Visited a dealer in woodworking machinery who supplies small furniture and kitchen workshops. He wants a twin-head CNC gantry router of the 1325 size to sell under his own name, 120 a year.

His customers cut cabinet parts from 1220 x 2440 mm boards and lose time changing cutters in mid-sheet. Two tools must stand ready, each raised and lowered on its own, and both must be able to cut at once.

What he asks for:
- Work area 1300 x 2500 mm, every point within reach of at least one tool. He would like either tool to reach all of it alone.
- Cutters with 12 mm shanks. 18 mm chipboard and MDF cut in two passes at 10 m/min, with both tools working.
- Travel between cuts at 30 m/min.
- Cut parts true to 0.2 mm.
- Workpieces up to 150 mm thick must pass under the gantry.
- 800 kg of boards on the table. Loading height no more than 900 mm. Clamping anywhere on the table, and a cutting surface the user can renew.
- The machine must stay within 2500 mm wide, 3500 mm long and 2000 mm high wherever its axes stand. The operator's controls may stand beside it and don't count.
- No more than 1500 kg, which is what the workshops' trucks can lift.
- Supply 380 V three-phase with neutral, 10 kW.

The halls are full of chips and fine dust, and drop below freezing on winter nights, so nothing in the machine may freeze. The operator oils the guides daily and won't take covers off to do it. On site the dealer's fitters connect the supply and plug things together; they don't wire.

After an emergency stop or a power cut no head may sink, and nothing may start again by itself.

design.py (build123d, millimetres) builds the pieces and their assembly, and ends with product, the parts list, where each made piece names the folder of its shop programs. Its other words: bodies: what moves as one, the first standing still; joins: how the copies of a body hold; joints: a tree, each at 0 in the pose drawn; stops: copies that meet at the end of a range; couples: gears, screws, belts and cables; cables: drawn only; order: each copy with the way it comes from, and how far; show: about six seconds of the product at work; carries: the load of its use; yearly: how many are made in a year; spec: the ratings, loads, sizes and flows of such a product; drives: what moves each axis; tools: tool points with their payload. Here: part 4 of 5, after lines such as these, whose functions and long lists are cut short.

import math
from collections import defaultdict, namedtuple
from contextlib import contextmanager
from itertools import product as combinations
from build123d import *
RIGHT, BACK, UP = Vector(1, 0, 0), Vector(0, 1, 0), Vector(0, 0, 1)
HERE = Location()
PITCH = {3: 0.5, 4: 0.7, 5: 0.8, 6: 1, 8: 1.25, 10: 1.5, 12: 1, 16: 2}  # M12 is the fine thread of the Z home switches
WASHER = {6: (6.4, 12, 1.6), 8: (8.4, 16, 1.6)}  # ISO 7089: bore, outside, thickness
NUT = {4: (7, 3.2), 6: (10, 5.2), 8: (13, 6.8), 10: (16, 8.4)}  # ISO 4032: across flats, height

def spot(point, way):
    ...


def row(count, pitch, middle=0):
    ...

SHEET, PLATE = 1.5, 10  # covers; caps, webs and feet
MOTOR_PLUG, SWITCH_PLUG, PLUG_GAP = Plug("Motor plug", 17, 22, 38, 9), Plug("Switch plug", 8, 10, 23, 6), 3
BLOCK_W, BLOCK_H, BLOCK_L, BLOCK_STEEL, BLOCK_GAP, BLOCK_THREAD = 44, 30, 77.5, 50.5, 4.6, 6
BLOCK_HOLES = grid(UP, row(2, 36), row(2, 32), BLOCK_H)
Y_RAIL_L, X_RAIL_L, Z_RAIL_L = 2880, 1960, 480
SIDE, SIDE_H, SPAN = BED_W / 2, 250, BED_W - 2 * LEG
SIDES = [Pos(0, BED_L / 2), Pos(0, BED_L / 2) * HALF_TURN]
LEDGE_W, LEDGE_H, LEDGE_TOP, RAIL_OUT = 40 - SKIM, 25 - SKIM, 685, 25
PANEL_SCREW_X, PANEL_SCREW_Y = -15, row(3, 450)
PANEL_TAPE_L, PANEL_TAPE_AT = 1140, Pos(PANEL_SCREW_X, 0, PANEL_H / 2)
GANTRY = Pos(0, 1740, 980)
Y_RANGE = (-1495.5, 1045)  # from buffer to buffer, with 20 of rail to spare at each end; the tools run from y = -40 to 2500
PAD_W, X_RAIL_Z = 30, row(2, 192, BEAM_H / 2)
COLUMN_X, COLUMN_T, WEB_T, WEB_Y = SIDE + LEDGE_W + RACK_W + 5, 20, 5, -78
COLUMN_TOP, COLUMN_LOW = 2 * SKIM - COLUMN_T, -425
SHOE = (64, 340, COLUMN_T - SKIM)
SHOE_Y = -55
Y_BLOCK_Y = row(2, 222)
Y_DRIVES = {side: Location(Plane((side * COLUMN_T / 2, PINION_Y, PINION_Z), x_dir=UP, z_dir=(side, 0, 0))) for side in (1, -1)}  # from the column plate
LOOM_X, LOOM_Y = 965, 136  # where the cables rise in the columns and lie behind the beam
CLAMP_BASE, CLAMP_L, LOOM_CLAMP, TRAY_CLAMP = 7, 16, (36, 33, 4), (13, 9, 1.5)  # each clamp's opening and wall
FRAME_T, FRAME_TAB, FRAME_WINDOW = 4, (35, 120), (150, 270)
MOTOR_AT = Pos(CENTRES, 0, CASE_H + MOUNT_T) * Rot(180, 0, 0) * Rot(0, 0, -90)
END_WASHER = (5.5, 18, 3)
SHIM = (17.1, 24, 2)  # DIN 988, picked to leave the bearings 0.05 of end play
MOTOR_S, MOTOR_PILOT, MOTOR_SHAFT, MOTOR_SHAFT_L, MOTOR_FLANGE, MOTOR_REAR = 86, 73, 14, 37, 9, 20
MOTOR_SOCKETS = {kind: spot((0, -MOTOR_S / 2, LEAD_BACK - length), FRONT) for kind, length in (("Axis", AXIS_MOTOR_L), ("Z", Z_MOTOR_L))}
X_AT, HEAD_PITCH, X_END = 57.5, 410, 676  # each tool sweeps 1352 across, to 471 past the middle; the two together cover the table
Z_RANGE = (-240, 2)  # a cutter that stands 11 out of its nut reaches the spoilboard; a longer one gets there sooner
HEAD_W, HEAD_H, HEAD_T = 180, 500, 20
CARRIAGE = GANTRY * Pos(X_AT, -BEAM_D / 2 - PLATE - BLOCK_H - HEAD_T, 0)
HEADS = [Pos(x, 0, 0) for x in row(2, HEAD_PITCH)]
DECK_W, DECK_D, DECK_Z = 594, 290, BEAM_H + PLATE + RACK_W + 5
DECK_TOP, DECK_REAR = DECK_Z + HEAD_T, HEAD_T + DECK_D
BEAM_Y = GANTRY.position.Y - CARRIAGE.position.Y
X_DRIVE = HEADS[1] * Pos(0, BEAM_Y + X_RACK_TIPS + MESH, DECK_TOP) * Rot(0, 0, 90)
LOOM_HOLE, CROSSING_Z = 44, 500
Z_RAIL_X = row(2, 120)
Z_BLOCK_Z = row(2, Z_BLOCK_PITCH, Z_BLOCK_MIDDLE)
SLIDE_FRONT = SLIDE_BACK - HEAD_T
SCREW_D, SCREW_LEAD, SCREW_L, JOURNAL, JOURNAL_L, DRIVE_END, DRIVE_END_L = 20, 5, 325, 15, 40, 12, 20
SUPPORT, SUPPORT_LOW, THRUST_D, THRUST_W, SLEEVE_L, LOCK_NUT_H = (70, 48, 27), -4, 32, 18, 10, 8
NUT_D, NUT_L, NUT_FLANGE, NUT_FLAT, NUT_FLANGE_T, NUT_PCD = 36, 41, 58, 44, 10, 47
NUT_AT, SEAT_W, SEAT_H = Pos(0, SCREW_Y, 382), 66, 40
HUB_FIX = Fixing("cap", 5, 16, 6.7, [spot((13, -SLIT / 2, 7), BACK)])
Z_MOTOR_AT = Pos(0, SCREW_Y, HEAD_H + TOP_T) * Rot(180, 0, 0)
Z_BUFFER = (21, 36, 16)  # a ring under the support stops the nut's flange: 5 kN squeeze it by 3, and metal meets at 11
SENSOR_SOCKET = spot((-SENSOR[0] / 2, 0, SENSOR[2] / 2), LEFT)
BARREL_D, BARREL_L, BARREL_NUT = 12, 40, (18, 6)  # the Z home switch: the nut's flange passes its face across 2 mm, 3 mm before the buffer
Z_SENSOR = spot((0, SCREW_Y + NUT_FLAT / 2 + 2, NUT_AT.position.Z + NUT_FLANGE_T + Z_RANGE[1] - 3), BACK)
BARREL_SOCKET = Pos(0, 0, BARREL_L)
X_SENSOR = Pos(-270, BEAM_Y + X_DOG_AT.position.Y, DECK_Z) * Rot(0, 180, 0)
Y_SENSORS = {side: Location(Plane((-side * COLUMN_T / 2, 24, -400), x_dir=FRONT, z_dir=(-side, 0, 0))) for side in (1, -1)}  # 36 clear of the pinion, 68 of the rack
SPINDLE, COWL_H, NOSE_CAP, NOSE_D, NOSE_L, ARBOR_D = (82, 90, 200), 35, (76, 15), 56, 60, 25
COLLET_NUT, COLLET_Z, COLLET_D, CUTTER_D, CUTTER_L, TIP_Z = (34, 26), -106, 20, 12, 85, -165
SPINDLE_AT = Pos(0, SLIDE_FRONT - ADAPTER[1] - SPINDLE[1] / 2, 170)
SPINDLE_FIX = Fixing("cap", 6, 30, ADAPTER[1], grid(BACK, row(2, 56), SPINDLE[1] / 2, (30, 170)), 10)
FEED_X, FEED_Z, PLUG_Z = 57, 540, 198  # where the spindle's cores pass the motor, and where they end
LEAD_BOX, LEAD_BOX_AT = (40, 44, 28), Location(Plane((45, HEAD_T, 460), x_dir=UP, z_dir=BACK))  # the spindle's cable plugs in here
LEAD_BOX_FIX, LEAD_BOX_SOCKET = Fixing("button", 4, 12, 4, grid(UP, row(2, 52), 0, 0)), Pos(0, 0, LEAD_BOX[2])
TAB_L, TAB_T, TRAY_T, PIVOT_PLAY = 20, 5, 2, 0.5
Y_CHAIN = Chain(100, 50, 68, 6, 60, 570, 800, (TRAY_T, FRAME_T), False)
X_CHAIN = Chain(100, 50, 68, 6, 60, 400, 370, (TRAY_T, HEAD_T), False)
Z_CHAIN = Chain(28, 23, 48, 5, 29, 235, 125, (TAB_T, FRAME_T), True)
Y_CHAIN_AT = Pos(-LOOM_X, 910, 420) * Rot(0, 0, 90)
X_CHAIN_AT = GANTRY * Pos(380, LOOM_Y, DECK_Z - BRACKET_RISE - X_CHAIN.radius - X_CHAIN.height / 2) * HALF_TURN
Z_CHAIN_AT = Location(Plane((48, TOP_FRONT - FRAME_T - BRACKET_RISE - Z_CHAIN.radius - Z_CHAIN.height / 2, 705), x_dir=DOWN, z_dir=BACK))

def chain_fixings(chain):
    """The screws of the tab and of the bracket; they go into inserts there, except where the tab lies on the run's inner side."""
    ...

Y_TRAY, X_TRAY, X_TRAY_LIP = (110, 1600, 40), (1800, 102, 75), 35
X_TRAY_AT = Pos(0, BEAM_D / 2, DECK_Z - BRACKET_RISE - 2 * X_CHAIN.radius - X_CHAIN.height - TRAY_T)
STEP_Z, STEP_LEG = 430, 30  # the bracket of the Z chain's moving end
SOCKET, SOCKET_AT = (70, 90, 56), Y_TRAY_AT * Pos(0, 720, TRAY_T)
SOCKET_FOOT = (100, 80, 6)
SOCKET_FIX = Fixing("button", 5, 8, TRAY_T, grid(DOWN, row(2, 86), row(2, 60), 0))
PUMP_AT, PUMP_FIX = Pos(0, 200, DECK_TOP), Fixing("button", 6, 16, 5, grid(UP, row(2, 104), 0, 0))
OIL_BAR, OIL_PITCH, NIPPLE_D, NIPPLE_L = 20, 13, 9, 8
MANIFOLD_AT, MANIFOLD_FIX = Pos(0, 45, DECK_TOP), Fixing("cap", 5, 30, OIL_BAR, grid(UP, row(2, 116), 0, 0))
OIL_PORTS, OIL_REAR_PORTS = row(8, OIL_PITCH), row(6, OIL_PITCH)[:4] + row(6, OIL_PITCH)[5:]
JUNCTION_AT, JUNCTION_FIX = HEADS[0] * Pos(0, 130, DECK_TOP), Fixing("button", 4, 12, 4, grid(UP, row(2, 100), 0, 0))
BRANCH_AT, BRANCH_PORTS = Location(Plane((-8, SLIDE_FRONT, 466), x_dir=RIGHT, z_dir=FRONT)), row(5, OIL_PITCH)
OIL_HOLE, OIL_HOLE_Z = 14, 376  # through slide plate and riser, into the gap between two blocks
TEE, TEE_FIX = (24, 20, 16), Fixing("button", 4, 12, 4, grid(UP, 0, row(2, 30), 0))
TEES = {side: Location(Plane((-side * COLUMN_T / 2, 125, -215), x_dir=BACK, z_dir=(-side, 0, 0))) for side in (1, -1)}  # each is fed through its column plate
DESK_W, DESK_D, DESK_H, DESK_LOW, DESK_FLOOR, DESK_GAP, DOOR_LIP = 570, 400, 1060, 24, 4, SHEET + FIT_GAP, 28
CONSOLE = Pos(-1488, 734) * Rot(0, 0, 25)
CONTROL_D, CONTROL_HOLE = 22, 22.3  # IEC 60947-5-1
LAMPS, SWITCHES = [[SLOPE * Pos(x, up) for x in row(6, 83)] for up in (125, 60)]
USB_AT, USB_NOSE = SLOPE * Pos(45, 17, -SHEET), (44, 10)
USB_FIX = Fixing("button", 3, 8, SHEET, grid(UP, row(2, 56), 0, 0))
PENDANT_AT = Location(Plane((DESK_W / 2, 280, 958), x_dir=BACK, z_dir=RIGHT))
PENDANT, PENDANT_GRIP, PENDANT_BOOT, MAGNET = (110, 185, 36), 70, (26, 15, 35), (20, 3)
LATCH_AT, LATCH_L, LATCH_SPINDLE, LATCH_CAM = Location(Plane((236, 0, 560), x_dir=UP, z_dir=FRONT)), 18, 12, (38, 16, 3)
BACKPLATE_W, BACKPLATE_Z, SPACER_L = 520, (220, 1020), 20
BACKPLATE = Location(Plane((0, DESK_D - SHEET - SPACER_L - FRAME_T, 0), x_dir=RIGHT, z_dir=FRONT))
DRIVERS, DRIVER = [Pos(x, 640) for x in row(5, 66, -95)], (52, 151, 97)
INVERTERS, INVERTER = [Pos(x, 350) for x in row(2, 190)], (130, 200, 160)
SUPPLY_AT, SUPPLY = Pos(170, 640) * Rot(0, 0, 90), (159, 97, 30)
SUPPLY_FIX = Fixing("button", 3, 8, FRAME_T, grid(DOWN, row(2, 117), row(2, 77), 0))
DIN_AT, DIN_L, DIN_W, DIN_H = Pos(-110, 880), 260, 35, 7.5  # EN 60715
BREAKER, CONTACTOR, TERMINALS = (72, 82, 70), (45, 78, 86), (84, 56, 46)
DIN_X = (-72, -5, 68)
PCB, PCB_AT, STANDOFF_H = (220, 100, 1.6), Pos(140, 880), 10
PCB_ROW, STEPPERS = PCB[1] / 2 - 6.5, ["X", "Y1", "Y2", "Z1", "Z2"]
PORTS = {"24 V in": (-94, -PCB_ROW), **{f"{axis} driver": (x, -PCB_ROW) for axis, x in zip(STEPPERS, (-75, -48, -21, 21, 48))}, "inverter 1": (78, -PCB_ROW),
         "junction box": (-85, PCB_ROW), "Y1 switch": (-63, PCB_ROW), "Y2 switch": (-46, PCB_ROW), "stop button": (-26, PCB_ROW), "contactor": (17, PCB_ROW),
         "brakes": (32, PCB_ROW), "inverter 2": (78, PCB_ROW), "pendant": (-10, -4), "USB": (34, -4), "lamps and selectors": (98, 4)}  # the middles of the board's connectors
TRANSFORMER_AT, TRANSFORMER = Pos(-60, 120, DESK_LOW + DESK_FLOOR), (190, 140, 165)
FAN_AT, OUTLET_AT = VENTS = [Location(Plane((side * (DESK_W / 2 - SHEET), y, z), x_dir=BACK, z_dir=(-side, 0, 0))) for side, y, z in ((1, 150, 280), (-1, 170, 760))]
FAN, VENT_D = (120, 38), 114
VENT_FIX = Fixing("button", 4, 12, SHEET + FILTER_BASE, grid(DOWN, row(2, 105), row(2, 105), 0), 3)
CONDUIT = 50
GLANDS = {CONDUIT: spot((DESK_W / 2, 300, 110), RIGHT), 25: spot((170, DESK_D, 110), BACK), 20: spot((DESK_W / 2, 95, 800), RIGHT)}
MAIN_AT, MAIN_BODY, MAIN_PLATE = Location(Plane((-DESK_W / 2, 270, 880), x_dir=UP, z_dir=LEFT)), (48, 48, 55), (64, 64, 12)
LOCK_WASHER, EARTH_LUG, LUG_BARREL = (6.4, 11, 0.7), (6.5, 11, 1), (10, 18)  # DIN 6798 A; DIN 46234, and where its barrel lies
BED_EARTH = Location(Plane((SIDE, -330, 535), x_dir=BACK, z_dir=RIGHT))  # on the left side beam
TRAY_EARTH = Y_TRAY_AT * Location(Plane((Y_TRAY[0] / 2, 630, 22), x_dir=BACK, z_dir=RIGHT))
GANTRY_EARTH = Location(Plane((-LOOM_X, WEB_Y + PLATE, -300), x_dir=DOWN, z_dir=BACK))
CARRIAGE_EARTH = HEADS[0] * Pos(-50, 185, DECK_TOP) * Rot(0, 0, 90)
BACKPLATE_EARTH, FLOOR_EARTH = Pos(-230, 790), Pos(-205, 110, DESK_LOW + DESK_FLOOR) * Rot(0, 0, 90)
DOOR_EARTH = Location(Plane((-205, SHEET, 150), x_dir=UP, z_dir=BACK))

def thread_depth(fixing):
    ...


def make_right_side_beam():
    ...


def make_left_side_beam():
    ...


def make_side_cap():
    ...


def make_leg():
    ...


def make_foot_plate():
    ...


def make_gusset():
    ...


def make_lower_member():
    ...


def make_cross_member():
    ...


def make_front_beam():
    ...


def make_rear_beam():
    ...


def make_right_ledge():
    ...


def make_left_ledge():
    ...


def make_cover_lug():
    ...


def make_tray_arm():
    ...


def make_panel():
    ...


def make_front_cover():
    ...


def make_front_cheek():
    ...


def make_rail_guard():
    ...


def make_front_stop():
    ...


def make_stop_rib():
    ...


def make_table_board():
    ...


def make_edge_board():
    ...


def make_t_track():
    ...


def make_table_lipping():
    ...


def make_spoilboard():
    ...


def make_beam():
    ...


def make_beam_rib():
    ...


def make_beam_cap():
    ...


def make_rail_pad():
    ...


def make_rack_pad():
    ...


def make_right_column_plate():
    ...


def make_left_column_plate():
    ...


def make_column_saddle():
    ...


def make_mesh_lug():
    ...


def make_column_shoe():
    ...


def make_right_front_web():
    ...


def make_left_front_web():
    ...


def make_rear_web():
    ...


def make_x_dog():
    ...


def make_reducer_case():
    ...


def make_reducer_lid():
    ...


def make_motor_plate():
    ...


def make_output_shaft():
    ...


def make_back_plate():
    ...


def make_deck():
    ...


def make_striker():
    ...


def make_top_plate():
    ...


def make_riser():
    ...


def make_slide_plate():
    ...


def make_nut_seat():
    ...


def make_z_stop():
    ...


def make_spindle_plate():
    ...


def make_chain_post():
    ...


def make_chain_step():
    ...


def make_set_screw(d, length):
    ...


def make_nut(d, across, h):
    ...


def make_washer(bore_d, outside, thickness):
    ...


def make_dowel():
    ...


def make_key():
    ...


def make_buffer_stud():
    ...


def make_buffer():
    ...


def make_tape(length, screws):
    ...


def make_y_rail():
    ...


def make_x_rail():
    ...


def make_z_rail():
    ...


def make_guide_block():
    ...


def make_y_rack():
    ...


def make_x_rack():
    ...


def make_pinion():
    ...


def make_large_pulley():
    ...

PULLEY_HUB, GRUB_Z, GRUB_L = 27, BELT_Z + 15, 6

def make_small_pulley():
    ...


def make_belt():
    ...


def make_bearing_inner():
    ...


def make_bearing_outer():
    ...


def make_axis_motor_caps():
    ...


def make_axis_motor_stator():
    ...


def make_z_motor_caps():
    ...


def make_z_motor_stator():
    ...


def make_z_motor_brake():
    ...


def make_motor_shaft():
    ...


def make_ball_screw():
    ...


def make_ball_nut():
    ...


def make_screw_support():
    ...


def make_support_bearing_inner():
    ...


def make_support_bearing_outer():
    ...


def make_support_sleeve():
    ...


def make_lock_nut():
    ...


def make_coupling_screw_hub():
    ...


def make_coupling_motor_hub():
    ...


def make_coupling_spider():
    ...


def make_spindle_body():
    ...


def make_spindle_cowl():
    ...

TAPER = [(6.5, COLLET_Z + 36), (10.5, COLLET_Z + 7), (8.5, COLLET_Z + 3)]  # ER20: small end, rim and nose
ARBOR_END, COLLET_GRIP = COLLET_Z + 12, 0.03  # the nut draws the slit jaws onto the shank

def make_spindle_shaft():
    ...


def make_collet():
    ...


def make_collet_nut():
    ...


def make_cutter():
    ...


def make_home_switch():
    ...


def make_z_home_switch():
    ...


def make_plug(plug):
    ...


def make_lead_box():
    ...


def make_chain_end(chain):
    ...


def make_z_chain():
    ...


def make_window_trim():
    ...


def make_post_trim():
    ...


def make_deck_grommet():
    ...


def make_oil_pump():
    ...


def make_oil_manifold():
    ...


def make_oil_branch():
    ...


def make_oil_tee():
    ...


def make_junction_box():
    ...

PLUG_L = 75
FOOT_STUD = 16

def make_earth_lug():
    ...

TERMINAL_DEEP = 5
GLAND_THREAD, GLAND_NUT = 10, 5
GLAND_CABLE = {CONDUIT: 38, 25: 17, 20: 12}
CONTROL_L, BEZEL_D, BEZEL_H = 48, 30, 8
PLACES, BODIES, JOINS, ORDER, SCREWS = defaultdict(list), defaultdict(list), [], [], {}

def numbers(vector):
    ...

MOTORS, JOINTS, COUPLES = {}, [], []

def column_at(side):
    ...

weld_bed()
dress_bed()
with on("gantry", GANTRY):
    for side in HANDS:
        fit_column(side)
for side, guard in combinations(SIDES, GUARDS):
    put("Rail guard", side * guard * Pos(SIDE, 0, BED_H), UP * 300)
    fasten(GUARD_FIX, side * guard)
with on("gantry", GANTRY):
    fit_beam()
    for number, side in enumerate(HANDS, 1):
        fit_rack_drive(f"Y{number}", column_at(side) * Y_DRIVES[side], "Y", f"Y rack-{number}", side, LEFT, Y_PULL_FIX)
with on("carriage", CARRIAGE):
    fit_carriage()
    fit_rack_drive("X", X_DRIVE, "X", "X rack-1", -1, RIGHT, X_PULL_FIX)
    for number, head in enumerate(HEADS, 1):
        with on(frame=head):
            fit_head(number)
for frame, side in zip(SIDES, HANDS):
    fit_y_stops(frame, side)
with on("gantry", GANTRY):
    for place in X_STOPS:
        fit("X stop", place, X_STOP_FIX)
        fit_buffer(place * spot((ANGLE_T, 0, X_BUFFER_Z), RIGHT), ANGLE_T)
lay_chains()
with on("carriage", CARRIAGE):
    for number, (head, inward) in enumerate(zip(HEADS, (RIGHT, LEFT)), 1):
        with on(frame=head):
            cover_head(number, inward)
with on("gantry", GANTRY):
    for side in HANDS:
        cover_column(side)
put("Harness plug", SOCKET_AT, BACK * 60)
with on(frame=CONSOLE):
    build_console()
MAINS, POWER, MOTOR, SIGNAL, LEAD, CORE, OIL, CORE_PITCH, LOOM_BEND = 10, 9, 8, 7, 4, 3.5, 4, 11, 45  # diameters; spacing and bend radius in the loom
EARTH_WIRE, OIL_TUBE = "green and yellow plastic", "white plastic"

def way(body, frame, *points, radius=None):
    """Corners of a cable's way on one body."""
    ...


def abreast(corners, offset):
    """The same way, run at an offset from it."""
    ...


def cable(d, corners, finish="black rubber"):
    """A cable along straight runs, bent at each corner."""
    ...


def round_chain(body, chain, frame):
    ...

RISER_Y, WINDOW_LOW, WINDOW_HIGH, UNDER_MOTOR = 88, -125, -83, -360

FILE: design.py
Y_RUN_Z, X_RUN_Z = Y_CHAIN_AT.position.Z + Y_CHAIN.radius - GANTRY.position.Z, X_CHAIN_AT.position.Z - X_CHAIN.radius - GANTRY.position.Z
HOLE_AT = HEADS[0] * Pos(0, BEAM_Y + LOOM_Y, 0)
LOOM = [*way("bed", Y_CHAIN_AT, (SOCKET_AT.position.Y - SOCKET[1] / 2 - Y_CHAIN_AT.position.Y, 0, -Y_CHAIN.radius)), *round_chain("bed", Y_CHAIN, Y_CHAIN_AT),
        *way("gantry", GANTRY * Pos(-LOOM_X, 0), (0, RISER_Y, Y_RUN_Z), (0, RISER_Y, WINDOW_LOW), (0, LOOM_Y, WINDOW_HIGH), (0, LOOM_Y, X_RUN_Z), radius=LOOM_BEND),
        *round_chain("gantry", X_CHAIN, X_CHAIN_AT),
        *way("carriage", CARRIAGE * HOLE_AT, (0, 0, X_RUN_Z + 2 * X_CHAIN.radius), (0, 0, CROSSING_Z), (HEAD_PITCH, 0, CROSSING_Z), radius=LOOM_BEND)]
AT_COLUMN, AT_RISER, AT_TRAY, AT_HOUSING, AT_CROSSING = 3, 4, 7, 10, 11  # how many of its corners a branch shares


def branch(shared, across, up):
    """One of the loom's cables as far as it shares the way, and a point on the run that follows."""
    corners = abreast(LOOM, (across * CORE_PITCH, 0, up * CORE_PITCH))
    return corners[:shared], corners[shared]


def turn_off(frame, corner, **at):
    """Where a branch leaves its run: that run's point in this frame, with the coordinates given."""
    return tuple(at.get(axis, v) for axis, v in zip("xyz", (frame.inverse() * Pos(corner.point)).position))


def plug_end(socket, plug):
    return tuple((socket * Pos(0, 0, PLUG_GAP + plug.length)).position)


def y_motor_lead(side):
    x, y, z = plug_end(column_at(side) * Y_DRIVES[side] * MOTOR_AT * MOTOR_SOCKETS["Axis"], MOTOR_PLUG)
    return [(x, y, UNDER_MOTOR), (x, y, z)]


def y_switch_lead(side):
    x, y, z = plug_end(column_at(side) * Y_SENSORS[side] * SENSOR_SOCKET, SWITCH_PLUG)
    return [(x, RISER_Y, COLUMN_LOW - 15), (x, RISER_Y, z), (x, y, z)]


def to_lug(body, place):
    """The last stretch of an earth wire, into its lug's barrel."""
    return way(body, place, (45, 0, 30), (45, 0, 4), (LUG_BARREL[1], 0, 4))


def to_right_column(y, x, lift=0):
    """Along the X tray beside the chain, and down through the right column's window."""
    floor = X_TRAY_AT.position.Z + TRAY_T + CLAMP_BASE + TRAY_CLAMP[1] / 2 + lift
    return [(-X_TRAY[0] / 2 + 110, y, floor), (X_TRAY[0] / 2 - 40, y, floor), (x, LOOM_Y, floor), (x, LOOM_Y, WINDOW_HIGH), (x, RISER_Y, WINDOW_LOW)]


def wire_gantry():
    shared, run = branch(AT_RISER, -1, -1)
    cable(MOTOR, shared + way("gantry", GANTRY, turn_off(GANTRY, run, z=UNDER_MOTOR), *y_motor_lead(-1)))
    shared, run = branch(AT_COLUMN, 1.25, -1)
    cable(LEAD, shared + way("gantry", GANTRY, turn_off(GANTRY, run, y=30), (-LOOM_X + 50, RISER_Y, COLUMN_LOW - 15), *y_switch_lead(-1)))
    shared, run = branch(AT_COLUMN, -1.7, -1)
    cable(LEAD, shared + way("gantry", GANTRY, turn_off(GANTRY, run, y=5), turn_off(GANTRY, run, y=5, z=UNDER_MOTOR + 15)) + to_lug("gantry", GANTRY * GANTRY_EARTH), EARTH_WIRE)
    bond = SOCKET_AT * Pos(0, 0, SOCKET[2])
    cable(LEAD, way("bed", bond, (0, 0, 0), (0, 0, 40), (160, 0, 40)) + to_lug("bed", SIDES[1] * BED_EARTH), EARTH_WIRE)
    cable(LEAD, way("bed", bond, (0, -20, 0), (0, -20, 25), (85, -45, 25)) + to_lug("bed", TRAY_EARTH), EARTH_WIRE)
    shared, run = branch(AT_TRAY, 0, -1)
    cable(MOTOR, shared + way("gantry", GANTRY, turn_off(GANTRY, run, x=-X_TRAY[0] / 2 + 20), *to_right_column(RISER_Y + 2.7, LOOM_X), (LOOM_X, RISER_Y, UNDER_MOTOR), *y_motor_lead(1)))
    shared, run = branch(AT_TRAY, 0.75, -1)
    x = LOOM_X - CORE_PITCH
    cable(LEAD, shared + way("gantry", GANTRY, turn_off(GANTRY, run, x=-X_TRAY[0] / 2 + 40), *to_right_column(RISER_Y + 9.2, x, -2.2), (x, RISER_Y, COLUMN_LOW - 15), *y_switch_lead(1)))


def through_z_chain(n, x):
    """From the housing through the chain post, and over the Z chain's bend."""
    head, r = CARRIAGE * HEADS[n - 1], Z_CHAIN.radius
    return (way("carriage", head, (x, Z_CHAIN_AT.position.Y + r, FEED_Z))
            + way(f"slide {n}", head * Z_CHAIN_AT * Pos(0, Z_CHAIN_AT.position.X - x), (-r, 0, r), (-r, 0, -r), radius=r))


def wire_head(n, share, spindle_core, motor_core):
    """The spindle's shielded cable ends at the lead box. Four single cores go on through the Z chain, which bends them at 8 diameters."""
    head, lane, swing = CARRIAGE * HEADS[n - 1], 150, 25
    leave = lambda run, x, z: turn_off(head, run, z=z) if share == AT_HOUSING else turn_off(head, run, x=x)
    shared, run = branch(share, *spindle_core)
    x, y, z = plug_end(LEAD_BOX_AT * LEAD_BOX_SOCKET, MOTOR_PLUG)
    first = leave(run, x, z)
    cable(POWER, shared + way("carriage", head, first, *[(x + swing, first[1], z), (x + swing, lane + 2 * swing, z)] * (share == AT_HOUSING), (x, lane, z), (x, y, z)))
    y = HEAD_T + LEAD_BOX[2] / 2
    core = (way("carriage", head, (FEED_X, y, z + LEAD_BOX[0] / 2), (FEED_X, y, FEED_Z)) + through_z_chain(n, FEED_X)
            + way(f"slide {n}", head, (FEED_X, Z_CHAIN_AT.position.Y - Z_CHAIN.radius, SPINDLE_AT.position.Z + PLUG_Z)))
    for k, offset in enumerate(combinations((0, 4), (0, 4))):
        cable(CORE, abreast(core, offset), "black rubber" if k else EARTH_WIRE)
    shared, run = branch(share, *motor_core)
    x, y, z = plug_end(Z_MOTOR_AT * MOTOR_SOCKETS["Z"], MOTOR_PLUG)
    cable(MOTOR, shared + way("carriage", head, leave(run, x, z), (x, lane, z), (x, y, z)))


def wire_carriage():
    left, right = [CARRIAGE * head for head in HEADS]
    wire_head(1, AT_HOUSING, (1, 1), (1, 0))
    wire_head(2, AT_CROSSING, (0, 1), (0, 0))
    shared, run = branch(AT_CROSSING, -1, 0)
    x, y, z = plug_end(HEADS[1].inverse() * X_DRIVE * MOTOR_AT * MOTOR_SOCKETS["Axis"], MOTOR_PLUG)
    cable(MOTOR, shared + way("carriage", right, turn_off(right, run, x=-60), (-60, y - 40, z), (x, y - 40, z), (x, y, z)))
    shared, run = branch(AT_HOUSING, 0.5, -0.5)
    cable(LEAD, shared + way("carriage", left, turn_off(left, run, z=DECK_TOP + 60)) + to_lug("carriage", CARRIAGE * CARRIAGE_EARTH), EARTH_WIRE)
    box, port, top = JUNCTION_AT.position.Y, row(4, 20), DECK_TOP + 44
    shared, run = branch(AT_HOUSING, -1, 1)
    cable(SIGNAL, shared + way("carriage", left, turn_off(left, run, z=top + 70), (port[1], box, top + 70), (port[1], box, top)))
    x, y, z = plug_end(HEADS[0].inverse() * X_SENSOR * SENSOR_SOCKET, SWITCH_PLUG)
    cable(LEAD, way("carriage", left, (port[0], box, top), (port[0], box, top + 30), (0, y, top + 30), (0, y, z), (x, y, z)))
    x, y, z = plug_end(Z_SENSOR * BARREL_SOCKET, SWITCH_PLUG)
    to_switch = [(x, y + 30, z), (x, y, z)]
    cable(LEAD, way("carriage", left, (port[2], box, top), (port[2], box, z), *to_switch))
    across, low = BEAM_Y + LOOM_Y, CROSSING_Z - 30
    cable(LEAD, way("carriage", left, (port[3], box, top), (port[3], box, low), (port[3], across, low)) + way("carriage", right, (-70, across, low), (-70, box - 10, z), *to_switch))


NIPPLE_END, OIL_Z = OIL_BAR / 2 + NIPPLE_L, DECK_TOP + OIL_BAR / 2


def from_manifold(port, lane, turn, y, z):
    """From a rear port along the deck, and up beside a housing."""
    x = OIL_REAR_PORTS[port]
    return way("carriage", CARRIAGE, (x, MANIFOLD_AT.position.Y + NIPPLE_END, OIL_Z), (x, turn, OIL_Z), (lane, turn, OIL_Z), (lane, y, OIL_Z), (lane, y, z))


def oil_x_blocks():
    y, reach = HEAD_T + 6, 45 + BLOCK_L / 2
    for side in (1, -1):
        middle = side * HEAD_PITCH / 2
        ends = [[(middle + side * (reach + 45), y, z + bow), (middle + side * (reach + 45), y, z), (middle + side * reach, y, z)] for z, bow in zip(X_RAIL_Z, (64, -64))]
        ends += [[(middle - side * reach, y, z)] for z in X_RAIL_Z]
        for port, end in zip(OIL_PORTS[4:], sorted(ends, key=lambda end: end[0][2])):
            x = side * port
            cable(OIL, way("carriage", CARRIAGE, (x, MANIFOLD_AT.position.Y - NIPPLE_END, OIL_Z), (x, 5, OIL_Z), (x, 5, DECK_Z - 25), (x, y, DECK_Z - 40), (x, y, end[0][2]))
                  + way("carriage", CARRIAGE, *end, radius=32), OIL_TUBE)


def oil_slide(n, side):
    """Through the Z chain to the slide's branch, and from there through plate and risers to the four blocks and the nut."""
    head, body, x, y, z = CARRIAGE * HEADS[n - 1], f"slide {n}", FEED_X - 4, BEAM_Y + LOOM_Y - 16, CROSSING_Z - 45
    inlet, down = (BRANCH_AT * Pos(0, 0, OIL_BAR + NIPPLE_L)).position, Z_CHAIN_AT.position.Y - Z_CHAIN.radius
    cable(OIL, from_manifold(-(side > 0), side * 100, 80, y, z) + way("carriage", head, (-side * 80, y, z), (-side * 80, 100, FEED_Z), (x, 70, FEED_Z)) + through_z_chain(n, x)
          + way(body, head, (x, down, STEP_Z - 12), (inlet.X, down, STEP_Z - 12), (inlet.X, down + 25, inlet.Z), tuple(inlet)), OIL_TUBE)
    (left, right), y, out = Z_RAIL_X, -24, SLIDE_FRONT - 23
    upper, lower = Z_BLOCK_Z[1] - BLOCK_L / 2, Z_BLOCK_Z[0] + BLOCK_L / 2
    nut = [(left + 15, y - 2, NUT_AT.position.Z + NUT_FLANGE_T / 2), (-NUT_FLANGE / 2, y - 3, NUT_AT.position.Z + NUT_FLANGE_T / 2)]
    ends = [(left, 1, [(left, y, upper)]), (left, 0, nut), (left, -1, [(left, y, lower)]), (right, -1, [(right, y, lower)]), (right, 1, [(right, y, upper)])]
    for port, (x, level, end) in zip(BRANCH_PORTS, ends):
        start, z = (BRANCH_AT * Pos(port, -NIPPLE_END, OIL_BAR / 2)).position, OIL_HOLE_Z + level * (OIL + 0.4)
        cable(OIL, way(body, head, tuple(start), (start.X, start.Y, STEP_Z - 15), (start.X, out, z), (x, out, z), (x, y, z), *end), OIL_TUBE)


def oil_column(side):
    """Back along the loom to the column's tee, and from there round the shoe to the outer end of each block."""
    tee = GANTRY * column_at(side) * TEES[side]
    shared, run = branch(AT_CROSSING, *{1: (0, -1.3), -1: (1.4, -0.6)}[side])
    _, y, z = turn_off(CARRIAGE, run)
    feed = from_manifold(1 + (side > 0), 5 * side - 85, 5 * side + 95, y, z) + shared[:AT_TRAY - 1:-1]
    if side > 0:
        x, tray = LOOM_X - 2 * CORE_PITCH, to_right_column(RISER_Y + 9.2, LOOM_X - 2 * CORE_PITCH, 2.2)
        feed += way("gantry", GANTRY, turn_off(GANTRY, feed[-1], x=-90), (-90, *tray[0][1:]), *tray[1:], (x, RISER_Y, WINDOW_LOW - 35))
    else:
        feed += shared[AT_TRAY - 1:AT_RISER - 1:-1] + way("gantry", GANTRY, turn_off(GANTRY, shared[AT_RISER], z=WINDOW_LOW - 35))
    cable(OIL, feed + way("gantry", tee, (0, 0, -45), (0, 0, -NIPPLE_L)), OIL_TUBE)
    for end in (1, -1):
        x, y, z = (GANTRY.inverse() * tee * Pos(end * (TEE[0] / 2 + NIPPLE_L), 0, TEE[2] / 2)).position
        rail, port, turn = side * (SIDE + RAIL_OUT), LEDGE_TOP + BLOCK_H - 6 - GANTRY.position.Z, SHOE_Y + end * (SHOE[1] / 2 + 30) + 20 * (end > 0)
        cable(OIL, way("gantry", GANTRY, (x, y, z), (x, turn, z - 15 * (end < 0)), (rail, turn, port), (rail, SHOE_Y + Y_BLOCK_Y[end > 0] + end * BLOCK_L / 2, port)), OIL_TUBE)


def lay_oil_tubes():
    """The hand pump feeds all twenty blocks and both ball nuts. The racks lie open, and are greased with a brush."""
    x = OIL_REAR_PORTS[3]
    cable(OIL, way("carriage", CARRIAGE, (x, PUMP_AT.position.Y - 30, OIL_Z), (x, MANIFOLD_AT.position.Y + NIPPLE_END, OIL_Z)), OIL_TUBE)
    oil_x_blocks()
    for n, side in enumerate((-1, 1), 1):
        oil_slide(n, side)
        oil_column(side)


def wire_console():
    """Each wire runs out from its terminal to a level of its own before the devices, and across to the other terminal."""
    def wire(d, start, end, level, finish="black rubber"):
        cable(d, way("bed", CONSOLE * BACKPLATE, start, (*start[:2], level), (*end[:2], level), end), finish)

    def on_rail(k, size, dx, up):
        return DIN_AT.position.X + DIN_X[k] + dx, DIN_AT.position.Y + up * (size[1] / 2 - 8), 0.7 * size[2] - TERMINAL_DEEP

    def on_board(port, dx=0, dy=0):
        x, y = PORTS[port]
        mouth = math.copysign(4, y) * (abs(y) == PCB_ROW)
        return PCB_AT.position.X + x + dx, PCB_AT.position.Y + y + mouth + dy, STANDOFF_H + PCB[2]

    inside = lambda place, depth: tuple((BACKPLATE.inverse() * place * Pos(0, 0, -depth)).position)
    breaker, contactor, terminals = [lambda dx, up, k=k, size=size: on_rail(k, size, dx, up) for k, size in enumerate((BREAKER, CONTACTOR, TERMINALS))]
    supply = lambda dx: (SUPPLY_AT.position.X + dx, SUPPLY_AT.position.Y + SUPPLY[0] / 2 - 8, SUPPLY[2] / 2)
    winding = lambda dx: tuple((BACKPLATE.inverse() * TRANSFORMER_AT * Pos(dx, -55, TRANSFORMER[2] - 30)).position)
    gland = lambda dx, dy: inside(GLANDS[CONDUIT] * Pos(dx, dy), GLAND_THREAD)
    main = lambda dx, depth=0: inside(MAIN_AT * Pos(dx, 0), SHEET + MAIN_BODY[2] + depth)
    cable(MAINS, way("bed", CONSOLE * BACKPLATE, main(12), main(12, 25), (*breaker(21, -1)[:2], 105), breaker(21, -1)))
    wire(MAINS, breaker(7, 1), contactor(0, 1), 110)
    wire(SIGNAL, breaker(21, 1), supply(30), 125)
    wire(LEAD, supply(-10), on_board("24 V in"), 60, "red rubber")
    wire(LEAD, on_board("contactor"), contactor(14, 1), 100, "red rubber")
    wire(MAINS, contactor(-14, -1), terminals(-28, -1), 110)
    for k, (place, via) in enumerate(((BACKPLATE * BACKPLATE_EARTH, [(-185, 790, 140)]), (FLOOR_EARTH, [(-205, 760, 235)]), (DOOR_EARTH, [(-190, 760, 250), (-190, 110, 270), (-205, 110, 330)]))):
        start = terminals(14 * k, 1)
        cable(LEAD, way("bed", CONSOLE * BACKPLATE, start, (*start[:2], via[0][2]), *via) + to_lug("door" if place is DOOR_EARTH else "bed", CONSOLE * place), EARTH_WIRE)
    hub = inside(FAN_AT, -FAN[1])
    cable(LEAD, way("bed", CONSOLE * BACKPLATE, supply(-25), (*supply(-25)[:2], 150), (hub[0] - 30, 500, hub[2]), (hub[0] - 30, *hub[1:]), hub), "red rubber")
    cable(SIGNAL, way("bed", CONSOLE * BACKPLATE, terminals(-14, -1), (*terminals(-14, -1)[:2], 240), (winding(-30)[0], 300, 240), winding(-30)))
    cable(MAINS, way("bed", CONSOLE * BACKPLATE, winding(30), (winding(30)[0], 300, 255), (*terminals(-14, 1)[:2], 255), terminals(-14, 1)))
    outgoing = []
    for k, place in enumerate(INVERTERS):
        x, y, z = place.position.X, place.position.Y + 25 - INVERTER[1] / 2, INVERTER[2] - 50
        wire(SIGNAL, terminals(14 * k, -1), (x - 25, y, z), 195 + 12 * k)
        wire(LEAD + 1, on_board(f"inverter {k + 1}"), (x, y, z), 178 + 6 * k, "grey rubber")
        outgoing.append((POWER, (x + 25, y, z)))
    for k, (place, axis) in enumerate(zip(DRIVERS, STEPPERS)):
        x, y, top = place.position.X + 14, place.position.Y, DRIVER[2] + 12
        wire(LEAD, on_board(f"{axis} driver"), (x, y + 30, top), 130 + 5 * k, "grey rubber")
        wire(LEAD + 1, terminals(16 + 5 * k, -1), (x, y - 12, top), 160 + 6 * k)
        outgoing.append((MOTOR, (x, y - 42, top)))
    outgoing += [(SIGNAL, on_board("junction box")), *[(LEAD, on_board(port)) for port in ("Y1 switch", "Y2 switch", "brakes")], (LEAD, terminals(35, 1))]
    for k, (d, start) in enumerate(outgoing):
        out = 3 if d == LEAD else 11
        end, level = gland(out * math.cos(k * math.pi / 4), out * math.sin(k * math.pi / 4)), 270 + 7 * k
        via = [(*start[:2], 90), (start[0], 850, 90), (start[0], 850, level)] if start[1] > 900 else [(*start[:2], level)]
        cable(d, way("bed", CONSOLE * BACKPLATE, start, *via, (end[0] - 90, end[1] + 60, level), (end[0] - 70, *end[1:]), end))
    for k, place in enumerate(LAMPS + SWITCHES):
        stop = place is SWITCHES[0]
        for pole in row(4 if stop else 2, 1):
            start = on_board("stop button", 5 * pole) if stop else on_board("lamps and selectors", 2.5 * pole, 9 - 1.6 * k)
            cable(2, way("bed", CONSOLE * BACKPLATE, start, (*start[:2], 40), *[inside(place * Pos(4 * pole, 0), depth) for depth in (CONTROL_L + 15, CONTROL_L)]), "red rubber" if pole > 0 else "blue rubber")
    cable(LEAD, way("bed", CONSOLE * BACKPLATE, on_board("USB"), (*on_board("USB")[:2], 120), inside(USB_AT, 30), inside(USB_AT, 8)), "grey rubber")
    rear, side, conduit = CONSOLE * GLANDS[25], CONSOLE * GLANDS[20], CONSOLE * GLANDS[CONDUIT]
    cable(GLAND_CABLE[25] - 1, way("bed", CONSOLE * BACKPLATE, main(-12), main(-12, 60), (-150, 800, 290), (170, 110, 290)) + way("bed", rear, (0, 0, 90)) + way("bed", CONSOLE, (170, DESK_D + 200, 8.5), (170, DESK_D + 420, 8.5)))
    entry, earth = inside(GLANDS[25] * Pos(0, 8), GLAND_THREAD), terminals(28, -1)
    cable(LEAD + 1, way("bed", CONSOLE * BACKPLATE, entry, (*entry[:2], 60), (70, 220, 60), (70, 220, 225), (*earth[:2], 225), earth), EARTH_WIRE)  # the cord's earth core
    # The pendant's contacts go through the gland loose, and into their housing inside
    boot = PENDANT[1] / 2 + PENDANT_BOOT[2]
    cable(GLAND_CABLE[20] - 1, way("bed", CONSOLE * BACKPLATE, on_board("pendant"), (*on_board("pendant")[:2], 160)) + way("bed", side, (0, 0, -60), (0, 0, 60))
          + way("bed", CONSOLE * PENDANT_AT, (-170, -260, 50), (0, -260, PENDANT[2] / 2), (0, -boot, PENDANT[2] / 2)))
    plug = SOCKET_AT * Pos(0, SOCKET[1] / 2 + PLUG_L, SOCKET[2] / 2)
    x, y, _ = plug.position
    cable(GLAND_CABLE[CONDUIT] - 1, way("bed", conduit, (0, 0, -GLAND_THREAD), (0, 0, 150)) + way("bed", HERE, (x - 250, y - 300, 19), (x - 250, y + 200, 19), (x, y + 200, 19)) + way("bed", plug, (0, 200, 0), (0, 0, 0)), "grey rubber")


wire_gantry()
wire_carriage()
lay_oil_tubes()
wire_console()


# ---------------------------------------------------------------- pieces
WHITE, GREY, DARK, BLACK = "#ecebe6 paint", "#5a646b paint", "#34393d paint", "#141414 paint"
S235, DC01, ALUMINIUM = "mild steel S235", "steel DC01", "aluminium 6061-T6"
MADE = [  # material, finish, pieces
    (S235, WHITE, ["Foot plate", "Leg", "Gusset", "Lower member", "Right side beam", "Left side beam", "Side cap", "Right ledge", "Left ledge", "Cross member", "Front beam", "Rear beam", "Cover lug",
                   "Tray arm", "Right column plate", "Left column plate", "Column saddle", "Column shoe", "Right front web", "Left front web", "Rear web", "Beam", "Beam rib",
                   "Beam cap", "Rail pad", "Rack pad", "Mesh lug", "Console floor", "Latch keeper"]),
    (S235, "zinc steel", ["Front stop", "X stop", "Stop rib", "Rear stop", "Stop spacer", "Striker", "X dog", "Y dog", "Y chain bracket"]),
    (S235, GREY, ["Right cover frame", "Left cover frame"]),
    (S235, BLACK, ["Chain post", "Chain step"]),
    (DC01, GREY, ["Panel", "Front cover", "Front cheek", "End cover", "End cover flank", "Housing wrap", "Housing side", "Housing inner side", "X tray", "Y tray"]),
    (DC01, WHITE, ["Right nose cover", "Left nose cover", "Nose cheek", "Head cover", "Console shell", "Console top", "Console door"]),
    (DC01, DARK, ["Rail guard"]),
    ("galvanised steel DX51D", "zinc steel", ["Console backplate"]),
    (ALUMINIUM, "aluminium", ["Reducer case", "Reducer lid", "Motor plate", "Deck", "Back plate", "Riser", "Slide plate", "Nut seat", "Spindle plate", "Z stop"]),
    (ALUMINIUM, "black anodised aluminium", ["Top plate"]),
    ("aluminium 6063-T6", "aluminium", ["T-track"]),
    ("steel C45", "bright steel", ["Output shaft"]),
    ("phenolic laminate", "#cfa678 plastic", ["Table board", "Edge board", "Table lipping"]),
    ("MDF", "#dcc5a2 plastic", ["Spoilboard"]),
    ("FR4", "#1d6b3a plastic", ["Interface board"]),
]


def bought(what, material, finish, grams, *threads, **words):
    return {"bought": what, "material": material, "finish": finish, "grams": grams, **({"threads": [t for some in threads for t in some]} if threads else {}), **words}


def thread(d, z0, z1, places=(HERE,), pitch=None, male=False):
    """A thread at each place, between two heights along its z."""
    return [{"male": male, "d": d, "pitch": pitch or PITCH[d], "from": numbers((place * Pos(0, 0, z0)).position), "to": numbers((place * Pos(0, 0, z1)).position)} for place in places]


def tapped(fixing, depth):
    return thread(fixing.d, 0, -depth, fixing.places)


def socket_thread(place, plug):
    return thread(plug.thread, 1, PLUG_GAP + plug.grip, [place], pitch=1, male=True)


def chain_set(name, what, chain, links, end):
    what, (tab, bracket) = f"{what}, end brackets with brass inserts and strain relief", chain_fixings(chain)
    return {name: bought(what, "PA6-GF30", "black plastic", links, *[tapped(tab, TAB_T)] * (not chain.inward)),
            f"{name} end": bought(what, "PA6-GF30", "black plastic", end, tapped(bracket, TAB_T))}


def control(what, head, finish):
    body = bought(what, "PA6", "black plastic", 40, thread(CONTROL_D, -SHEET, -18, pitch=1.5, male=True))
    return dict(zip(head, (body, bought(what, "PC", finish, 8))))


RACK_SET = "helical rack and pinion, module 1.25, 24 teeth, hardened and ground"
AXIS_MOTOR, Z_MOTOR = "stepper motor NEMA 34, 8.5 N m, 6 A, 60 V, socket M17", "stepper motor NEMA 34, 4.5 N m, 4.2 A, 60 V, with 24 V spring brake, socket M17"
BALL_SCREW, BK15, JAW_COUPLING = "ball screw and nut 20 x 5", "fixed screw support BK15 with paired 7002 bearings", "jaw coupling 40, clamping hubs 12 and 14"
MOTOR_SPINDLE, PENDANT_UNIT = "air-cooled spindle motor 380 V 3 kW 24000 rpm, ER20", "handheld 5-axis CNC controller 24 V 5 W, with a slaved and separately homed Y axis and a USB host"
ISOLATOR = "lockable rotary main switch 400 V 32 A, 4 poles"
BUFFER_UNIT, FILTER_UNIT = "rubber buffer 30 x 30, stud M8", "cabinet vent filter 150 x 150 with a G3 mat, IP54"
HINGE_UNIT, LATCH_UNIT = "weld-on lift-off hinge 12 x 60 with welding feet and a brass ring", "quarter-turn cabinet latch M22 for a square key, cam 38"
BOUGHT = {
    **SCREWS,
    **{f"Washer M{d}": {"bought": f"ISO7089 M{d}"} for d in WASHER},
    **{f"Nut M{d}": {"bought": f"ISO4032 M{d}"} for d in NUT},
    "Switch nut": {"bought": "ISO4035 M12x1"},
    "Set screw M5x6": {"bought": "ISO4026 M5x6"},
    "Magnet": {"bought": "MAGNET 20x3"},
    "Dowel": {"bought": "ISO2338 6x20"},
    "Bearing inner ring": {"bought": "BEARING 6203"},
    "Bearing outer ring": {"bought": "BEARING 6203"},
    "Key": bought("parallel key DIN 6885 A 5 x 5 x 22", "steel C45", "bright steel", 4),
    "Shim": bought("support ring DIN 988 17 x 24 x 2", "spring steel", "bright steel", 3),
    "Pinion washer": bought("shaft end washer 5.5 x 18 x 3", "steel C45", "blackened steel", 5),
    "Lock washer": bought("serrated lock washer DIN 6798 A M6", "spring steel", "zinc steel", 0.35),
    "Earth lug": bought("crimp ring lug DIN 46234 M6, 6 mm2", "copper", "zinc steel", 2),
    "Standoff": bought("hexagon standoff M3 x 10, male and female", "brass", "brass", 2, thread(3, 0, -6, male=True), thread(3, STANDOFF_H, 3)),
    "Buffer stud": bought(BUFFER_UNIT, "steel", "zinc steel", 19, thread(8, 0, -20, male=True)),
    "Buffer": bought(BUFFER_UNIT, "rubber", "#d8c31e rubber", 24),
    "Z buffer": bought("ball screw buffer ring 21 x 36 x 16, 92 Shore A", "TPU", "black plastic", 13),
    "Backplate spacer": bought("hexagon spacer M6 x 20, tapped through", "steel", "zinc steel", 10, thread(6, 0, -SPACER_L)),
    **{name: bought(f"self-adhesive foam tape {size}", "foam", "black rubber", grams) for name, size, grams in (("Panel tape", "20 x 3", 9), ("Cover tape", "20 x 3, short", 1), ("Door gasket", "10 x 3", 11))},
    **{f"{axis} rail": bought(f"profile rail 20, {length} long", "bearing steel", finish, round(2.21 * length))
       for axis, length, finish in (("Y", Y_RAIL_L, "blackened steel"), ("X", X_RAIL_L, "blackened steel"), ("Z", Z_RAIL_L, "ground steel"))},
    "Guide block": bought("ball guide block for profile rail 20, 17.8 kN, with wipers and a lubricating port", "bearing steel", "ground steel", 300, thread(5, 0, -BLOCK_THREAD, BLOCK_HOLES)),
    "Y rack": bought(RACK_SET, "steel C45", "blackened steel", 10900),
    "X rack": bought(RACK_SET, "steel C45", "blackened steel", 7400),
    "Pinion": bought(RACK_SET, "alloy steel 42CrMo4", "blackened steel", 115),
    "Large pulley": bought("timing pulley HTD 5M, 90 teeth, 20 wide, bore 17 P7", "aluminium", "aluminium", 470),
    "Small pulley": bought("timing pulley HTD 5M, 18 teeth, 20 wide, bore 14", "steel", "blackened steel", 100, thread(5, MOTOR_SHAFT / 2, PULLEY_HUB / 2, [spot((0, 0, GRUB_Z), BACK)])),
    "Belt": bought("timing belt HTD 5M, 20 wide, endless, 500 long", "rubber", "black rubber", 37, flexible=True),
    "Axis motor caps": bought(AXIS_MOTOR, "aluminium", "aluminium", 500, socket_thread(MOTOR_SOCKETS["Axis"], MOTOR_PLUG)),
    "Axis motor stator": bought(AXIS_MOTOR, "steel", "blackened steel", 3250),
    "Axis motor shaft": bought(AXIS_MOTOR, "steel", "bright steel", 55),
    "Z motor caps": bought(Z_MOTOR, "aluminium", BLACK, 500, socket_thread(MOTOR_SOCKETS["Z"], MOTOR_PLUG)),
    "Z motor stator": bought(Z_MOTOR, "steel", "blackened steel", 1750),
    "Z motor shaft": bought(Z_MOTOR, "steel", "bright steel", 55),
    "Z motor brake": bought(Z_MOTOR, "steel", "blackened steel", 900),
    "Ball screw": bought(BALL_SCREW, "bearing steel", "bright steel", 765, thread(JOURNAL, THRUST_W + SLEEVE_L - 1, JOURNAL_L, pitch=1, male=True)),
    "Ball nut": bought(BALL_SCREW, "bearing steel", "grey steel", 340),
    "Screw support": bought(BK15, "steel", "blackened steel", 520),
    "Support outer rings": bought(BK15, "bearing steel", "bright steel", 40),
    "Support inner rings": bought(BK15, "bearing steel", "bright steel", 22),
    "Support sleeve": bought("spacer sleeve 15 x 21 x 10", "steel", "blackened steel", 13),
    "Lock nut": bought("self-locking bearing nut M15 x 1", "steel", "blackened steel", 15, thread(JOURNAL, 0, LOCK_NUT_H, pitch=1)),
    "Coupling screw hub": bought(JAW_COUPLING, "aluminium", "aluminium", 62, tapped(HUB_FIX, 14)),
    "Coupling motor hub": bought(JAW_COUPLING, "aluminium", "aluminium", 60, tapped(HUB_FIX, 14)),
    "Coupling spider": bought(JAW_COUPLING, "TPU", "red plastic", 10),
    "Spindle body": bought(MOTOR_SPINDLE, "aluminium", "aluminium", 5750, tapped(SPINDLE_FIX, thread_depth(SPINDLE_FIX))),
    "Spindle cowl": bought(MOTOR_SPINDLE, "PA6", "black plastic", 150),
    "Spindle shaft": bought(MOTOR_SPINDLE, "steel", "bright steel", 1050, thread(ARBOR_D, ARBOR_END, COLLET_Z + COLLET_NUT[1] + 2, pitch=1.5, male=True)),
    "Collet": bought("spring collet ER20, 12", "spring steel", "bright steel", 35),
    "Collet nut": bought("collet nut ER20, M25 x 1.5", "steel", "blackened steel", 60, thread(ARBOR_D, TAPER[1][1], COLLET_Z + COLLET_NUT[1], pitch=1.5)),
    "Cutter": bought("right-hand router cutter 12 x 40, two straight carbide-tipped flutes", "steel", "grey steel", 68),
    "Home switch": bought("inductive proximity switch 18 x 18, NPN, 24 V, 5 mm, socket M8", "PBT-GF30", "black plastic", 25, socket_thread(SENSOR_SOCKET, SWITCH_PLUG)),
    "Z home switch": bought("inductive proximity switch M12 x 1, flush, NPN, 24 V, 4 mm, socket M8", "brass", "nickel", 22,
                            thread(BARREL_D, 0, BARREL_L, male=True), socket_thread(BARREL_SOCKET, SWITCH_PLUG)),
    **{plug.name: bought(what, "PA6", "black plastic", grams, thread(plug.thread, 0, plug.grip, pitch=1))
       for plug, what, grams in ((MOTOR_PLUG, "keyed cable plug M17 x 1, 7 poles, 630 V 14 A", 20), (SWITCH_PLUG, "keyed cable plug M8 x 1, 3 poles, 24 V", 3))},
    "Spindle lead box": bought("connection box with a keyed socket M17 x 1, 630 V 14 A", "aluminium", "grey paint", 80, socket_thread(LEAD_BOX_SOCKET, MOTOR_PLUG)),
    **chain_set("Y chain", "drag chain 40 x 56, radius 100, 1680 long", Y_CHAIN, 1700, 15),
    **chain_set("X chain", "drag chain 40 x 56, radius 100, 1080 long", X_CHAIN, 1100, 15),
    **chain_set("Z chain", "drag chain 15 x 38, radius 28, 450 long", Z_CHAIN, 170, 9),
    "Oil pump": bought("hand lubrication pump with 0.35 l tank", "aluminium", "#c9c4b0 plastic", 900),
    "Oil manifold": bought("metering oil distributor, 12 ways", "aluminium", "brass", 170),
    "Oil branch": bought("metering oil distributor, 5 ways", "aluminium", "brass", 110),
    "Oil tee": bought("metering oil distributor, 2 ways", "aluminium", "brass", 30),
    "Junction box": bought("sensor distribution box, 3 ports M12, 24 V", "PBT-GF30", "black plastic", 150),
    "Harness socket": bought("heavy-duty keyed and latched connector, 46 poles and earth, 500 V 16 A", "aluminium", "grey paint", 450, tapped(SOCKET_FIX, SOCKET_FOOT[2])),
    "Harness plug": bought("heavy-duty keyed and latched connector, 46 poles and earth, 500 V 16 A", "aluminium", "grey paint", 400),
    "Console foot": bought("machine foot 40 with stud M10 x 16", "steel", "zinc steel", 110, thread(10, 0, FOOT_STUD, male=True)),
    "Stepper driver": bought("stepper driver 60 V AC, 7.2 A, with alarm output", "aluminium", "#1c1c1c plastic", 620),
    "Inverter": bought("frequency inverter 380 V 3.7 kW 400 Hz, fan-cooled, with speed inputs and a fault relay", "aluminium", "#2b2e33 paint", 2200),

    "Power supply": bought("enclosed power supply 230 V to 24 V 150 W, fused", "aluminium", "aluminium", 480, tapped(SUPPLY_FIX, thread_depth(SUPPLY_FIX))),
    "Transformer": bought("transformer 380 V to 60 V, 1500 VA, with thermal fuse", "steel", "grey steel", 17000),
    "Mounting rail": bought("mounting rail EN 60715 35 x 7.5", "steel", "zinc steel", 85),
    "Breaker": bought("circuit breaker 400 V 25 A, 4 poles, with rail clip", "PA6 V0", "white plastic", 480),
    "Contactor": bought("contactor 400 V 25 A, coil 24 V, 1 NO holding contact, with rail clip", "PA6 V0", "grey plastic", 520),
    "Terminals": bought("rail terminals: 3 through, 5 earth and 8 with fuses of 6.3 A, with rail clip", "PA6 V0", "grey plastic", 160),
    "Main switch": bought(ISOLATOR, "PA6 V0", "black plastic", 170, thread(CONTROL_D, 0, GLAND_NUT + 1, pitch=1.5, male=True)),
    "Main switch handle": bought(ISOLATOR, "PC", "#c01c28 plastic", 50),
    **{name: bought(f"clip-on edge trim for {t:g} mm sheet", "rubber EPDM", "black rubber", grams) for name, t, grams in (("Window trim", WEB_T, 10), ("Housing trim", SHEET, 12), ("Post trim", FRAME_T, 3))},
    "Deck grommet": bought("split rubber grommet 44 x 38", "rubber EPDM", "black rubber", 13),
    "Loom clamp": bought("cable clamp 36 x 33 with brass insert M5", "PA6", "black plastic", 13, thread(5, 0, CLAMP_BASE)),
    "Tray clamp": bought("cable clamp 13 x 9 with brass insert M5", "PA6", "black plastic", 3, thread(5, 0, CLAMP_BASE)),
    "Fan": bought("fan 120, 24 V 5 W", "PBT-GF30", "black plastic", 220, tapped(VENT_FIX, 10)),
    "Filter frame": bought(FILTER_UNIT, "ABS", "light grey plastic", 100),
    "Filter mat": bought(FILTER_UNIT, "felt", "white plastic", 6),
    "Filter louvre": bought(FILTER_UNIT, "ABS", "light grey plastic", 40),
    "Door hinge pin": bought(HINGE_UNIT, S235, WHITE, 34),
    "Door hinge socket": bought(HINGE_UNIT, S235, WHITE, 24),
    "Door hinge ring": bought(HINGE_UNIT, "brass", "brass", 0.6),
    "Latch body": bought(LATCH_UNIT, "zinc", "chrome", 36, thread(CONTROL_D, -SHEET, -LATCH_L, pitch=1.5, male=True)),
    "Latch spindle": bought(LATCH_UNIT, "zinc", "chrome", 15),
    "Latch cam": bought(LATCH_UNIT, "steel", "zinc steel", 18),
    "USB socket": bought("panel socket USB A", "ABS", "black plastic", 20, tapped(USB_FIX, 7)),
    "Pendant": bought(PENDANT_UNIT, "ABS", "black plastic", 420),
    "Pendant keys": bought(PENDANT_UNIT, "silicone", "light grey plastic", 10),
    **control("pilot lamp 22 mm, LED 24 V, red", ("Red lamp", "Red lens"), "#b0202a plastic"),
    **control("pilot lamp 22 mm, LED 24 V, green", ("Green lamp", "Green lens"), "#3d7a5a plastic"),
    **control("emergency stop button 22 mm, twist release, 2 NC", ("Stop button", "Stop head"), "#c01c28 plastic"),
    **control("start switch 22 mm, long grip, spring return, 1 NO", ("Start switch", "Start grip"), "black plastic"),
    **control("selector switch 22 mm, long grip, 1 NO", ("Selector switch", "Selector grip"), "black plastic"),
    **{f"Gland M{d}": bought(f"cable gland M{d} x 1.5", "PA6", "black plastic", round(d * d / 30), thread(d, 0, -GLAND_THREAD, pitch=1.5, male=True)) for d in GLANDS},
    **{f"Panel nut M{d}": bought(f"panel nut M{d} x 1.5", "PA6", "black plastic", round(d / 8), thread(d, 0, GLAND_NUT, pitch=1.5)) for d in (CONTROL_D, *GLANDS)},
}


def slide(name, carrier, moves, frame, axis, reach):
    return {"name": name, "type": "slide", "on": carrier, "moves": moves, "at": numbers(frame.position), "axis": numbers(axis), "range": list(reach)}


def drive(joint, motor, rated, peak, speed, brake=False):
    return {"joint": joint, "by": MOTORS[motor], "rated": rated, "peak": peak, "speed": speed, "brake": brake}


def copies(piece, shape):
    return [place * shape for place in PLACES[piece]]


X_RANGE = (-X_END - X_AT, X_END - X_AT)
AXES = [slide("Y", "bed", "gantry", GANTRY, BACK, Y_RANGE), slide("X", "gantry", "carriage", CARRIAGE, RIGHT, X_RANGE),
        *[slide(f"Z{n}", "carriage", f"slide {n}", CARRIAGE * head * NUT_AT, UP, Z_RANGE) for n, head in enumerate(HEADS, 1)]]
CUT = -184

if __name__ == "__main__":
    assembly = Compound(children=[
        *copies("Foot plate", make_foot_plate()),  # Foot plate
        *copies("Leg", make_leg()),  # Leg
        *copies("Gusset", make_gusset()),  # Gusset
        *copies("Lower member", make_lower_member()),  # Lower member
        *copies("Right side beam", make_right_side_beam()),  # Right side beam
        *copies("Side cap", make_side_cap()),  # Side cap
        *copies("Right ledge", make_right_ledge()),  # Right ledge
        *copies("Left ledge", make_left_ledge()),  # Left ledge
        *copies("Left side beam", make_left_side_beam()),  # Left side beam
        *copies("Cross member", make_cross_member()),  # Cross member
        *copies("Front beam", make_front_beam()),  # Front beam
        *copies("Rear beam", make_rear_beam()),  # Rear beam
        *copies("Cover lug", make_cover_lug()),  # Cover lug
        *copies("Tray arm", make_tray_arm()),  # Tray arm
        *copies("Panel", make_panel()),  # Panel
        *copies("Panel tape", make_tape(PANEL_TAPE_L, PANEL_SCREW_Y)),  # Panel tape
        *copies("Front cover", make_front_cover()),  # Front cover
        *copies("Front cheek", make_front_cheek()),  # Front cheek
        *copies("Y rail", make_y_rail()),  # Y rail
        *copies("Y rack", make_y_rack()),  # Y rack
        *copies("Lock washer", make_washer(*LOCK_WASHER)),  # Lock washer
        *copies("Earth lug", make_earth_lug()),  # Earth lug
        *copies("Washer M6", make_washer(*WASHER[6])),  # Washer M6
        *copies("T-track", make_t_track()),  # T-track
        *copies("Table board", make_table_board()),  # Table board
        *copies("Edge board", make_edge_board()),  # Edge board
        *copies("Table lipping", make_table_lipping()),  # Table lipping
        *copies("Spoilboard", make_spoilboard()),  # Spoilboard
        *copies("Guide block", make_guide_block()),  # Guide block
        *copies("Right column plate", make_right_column_plate()),  # Right column plate
        *copies("Column saddle", make_column_saddle()),  # Column saddle
        *copies("Column shoe", make_column_shoe()),  # Column shoe
        *copies("Right front web", make_right_front_web()),  # Right front web
        *copies("Rear web", make_rear_web()),  # Rear web
        *copies("Mesh lug", make_mesh_lug()),  # Mesh lug
        *copies("Window trim", make_window_trim()),  # Window trim
        *copies("Home switch", make_home_switch()),  # Home switch
        *copies("Switch plug", make_plug(SWITCH_PLUG)),  # Switch plug
        *copies("Oil tee", make_oil_tee()),  # Oil tee
        *copies("Left column plate", make_left_column_plate()),  # Left column plate
        *copies("Left front web", make_left_front_web()),  # Left front web
        *copies("Rail guard", make_rail_guard()),  # Rail guard
        *copies("Beam", make_beam()),  # Beam
        *copies("Beam rib", make_beam_rib()),  # Beam rib
        *copies("Beam cap", make_beam_cap()),  # Beam cap
        *copies("Rail pad", make_rail_pad()),  # Rail pad
        *copies("Rack pad", make_rack_pad()),  # Rack pad
        *copies("X rail", make_x_rail()),  # X rail
        *copies("X rack", make_x_rack()),  # X rack
        *copies("X dog", make_x_dog()),  # X dog
        *copies("Reducer case", make_reducer_case()),  # Reducer case
        *copies("Dowel", make_dowel()),  # Dowel
        *copies("Bearing outer ring", make_bearing_outer()),  # Bearing outer ring
        *copies("Bearing inner ring", make_bearing_inner()),  # Bearing inner ring
        *copies("Output shaft", make_output_shaft()),  # Output shaft
        *copies("Key", make_key()),  # Key
        *copies("Large pulley", make_large_pulley()),  # Large pulley
        *copies("Shim", make_washer(*SHIM)),  # Shim
        *copies("Motor plate", make_motor_plate()),  # Motor plate
        *copies("Axis motor caps", make_axis_motor_caps()),  # Axis motor caps
        *copies("Axis motor stator", make_axis_motor_stator()),  # Axis motor stator
        *copies("Axis motor shaft", make_motor_shaft()),  # Axis motor shaft
        *copies("Motor plug", make_plug(MOTOR_PLUG)),  # Motor plug
        *copies("Small pulley", make_small_pulley()),  # Small pulley
        *copies("Set screw M5x6", make_set_screw(5, GRUB_L)),  # Set screw M5x6
        *copies("Belt", make_belt()),  # Belt
        *copies("Reducer lid", make_reducer_lid()),  # Reducer lid
        *copies("Pinion", make_pinion()),  # Pinion
        *copies("Pinion washer", make_washer(*END_WASHER)),  # Pinion washer
        *copies("Washer M8", make_washer(*WASHER[8])),  # Washer M8
        *copies("Deck", make_deck()),  # Deck
        *copies("Deck grommet", make_deck_grommet()),  # Deck grommet
        *copies("Striker", make_striker()),  # Striker
        *copies("Back plate", make_back_plate()),  # Back plate
        *copies("Oil pump", make_oil_pump()),  # Oil pump
        *copies("Oil manifold", make_oil_manifold()),  # Oil manifold
        *copies("Junction box", make_junction_box()),  # Junction box
        *copies("Z rail", make_z_rail()),  # Z rail
        *copies("Z home switch", make_z_home_switch()),  # Z home switch
        *copies("Switch nut", make_nut(BARREL_D, *BARREL_NUT)),  # Switch nut
        *copies("Spindle lead box", make_lead_box()),  # Spindle lead box
        *copies("Ball screw", make_ball_screw()),  # Ball screw
        *copies("Ball nut", make_ball_nut()),  # Ball nut
        *copies("Nut seat", make_nut_seat()),  # Nut seat
        *copies("Z stop", make_z_stop()),  # Z stop
        *copies("Screw support", make_screw_support()),  # Screw support
        *copies("Support outer rings", make_support_bearing_outer()),  # Support outer rings
        *copies("Support inner rings", make_support_bearing_inner()),  # Support inner rings
        *copies("Support sleeve", make_support_sleeve()),  # Support sleeve
        *copies("Lock nut", make_lock_nut()),  # Lock nut
        *copies("Coupling screw hub", make_coupling_screw_hub()),  # Coupling screw hub
        *copies("Coupling spider", make_coupling_spider()),  # Coupling spider
        *copies("Riser", make_riser()),  # Riser
        *copies("Slide plate", make_slide_plate()),  # Slide plate
        *copies("Oil branch", make_oil_branch()),  # Oil branch
        *copies("Top plate", make_top_plate()),  # Top plate
        *copies("Z buffer", make_washer(*Z_BUFFER)),  # Z buffer
        *copies("Z motor brake", make_z_motor_brake()),  # Z motor brake
        *copies("Z motor caps", make_z_motor_caps()),  # Z motor caps
        *copies("Z motor stator", make_z_motor_stator()),  # Z motor stator
        *copies("Z motor shaft", make_motor_shaft()),  # Z motor shaft
        *copies("Coupling motor hub", make_coupling_motor_hub()),  # Coupling motor hub
        *copies("Spindle body", make_spindle_body()),  # Spindle body
        *copies("Spindle shaft", make_spindle_shaft()),  # Spindle shaft
        *copies("Spindle cowl", make_spindle_cowl()),  # Spindle cowl
        *copies("Spindle plate", make_spindle_plate()),  # Spindle plate
        *copies("Collet", make_collet()),  # Collet
        *copies("Collet nut", make_collet_nut()),  # Collet nut
        *copies("Cutter", make_cutter()),  # Cutter
        *copies("Chain step", make_chain_step()),  # Chain step
        *copies("Z chain", make_z_chain()),  # Z chain
        *copies("Z chain end", make_chain_end(Z_CHAIN)),  # Z chain end
        *copies("Chain post", make_chain_post()),  # Chain post
        *copies("Post trim", make_post_trim()),  # Post trim
        *copies("Front stop", make_front_stop()),  # Front stop
        *copies("Stop rib", make_stop_rib()),  # Stop rib
        *copies("Buffer stud", make_buffer_stud()),  # Buffer stud
        *copies("Buffer", make_buffer()),  # Buffer
        *copies("Nut M8", make_nut(8, *NUT[8])),  # Nut M8
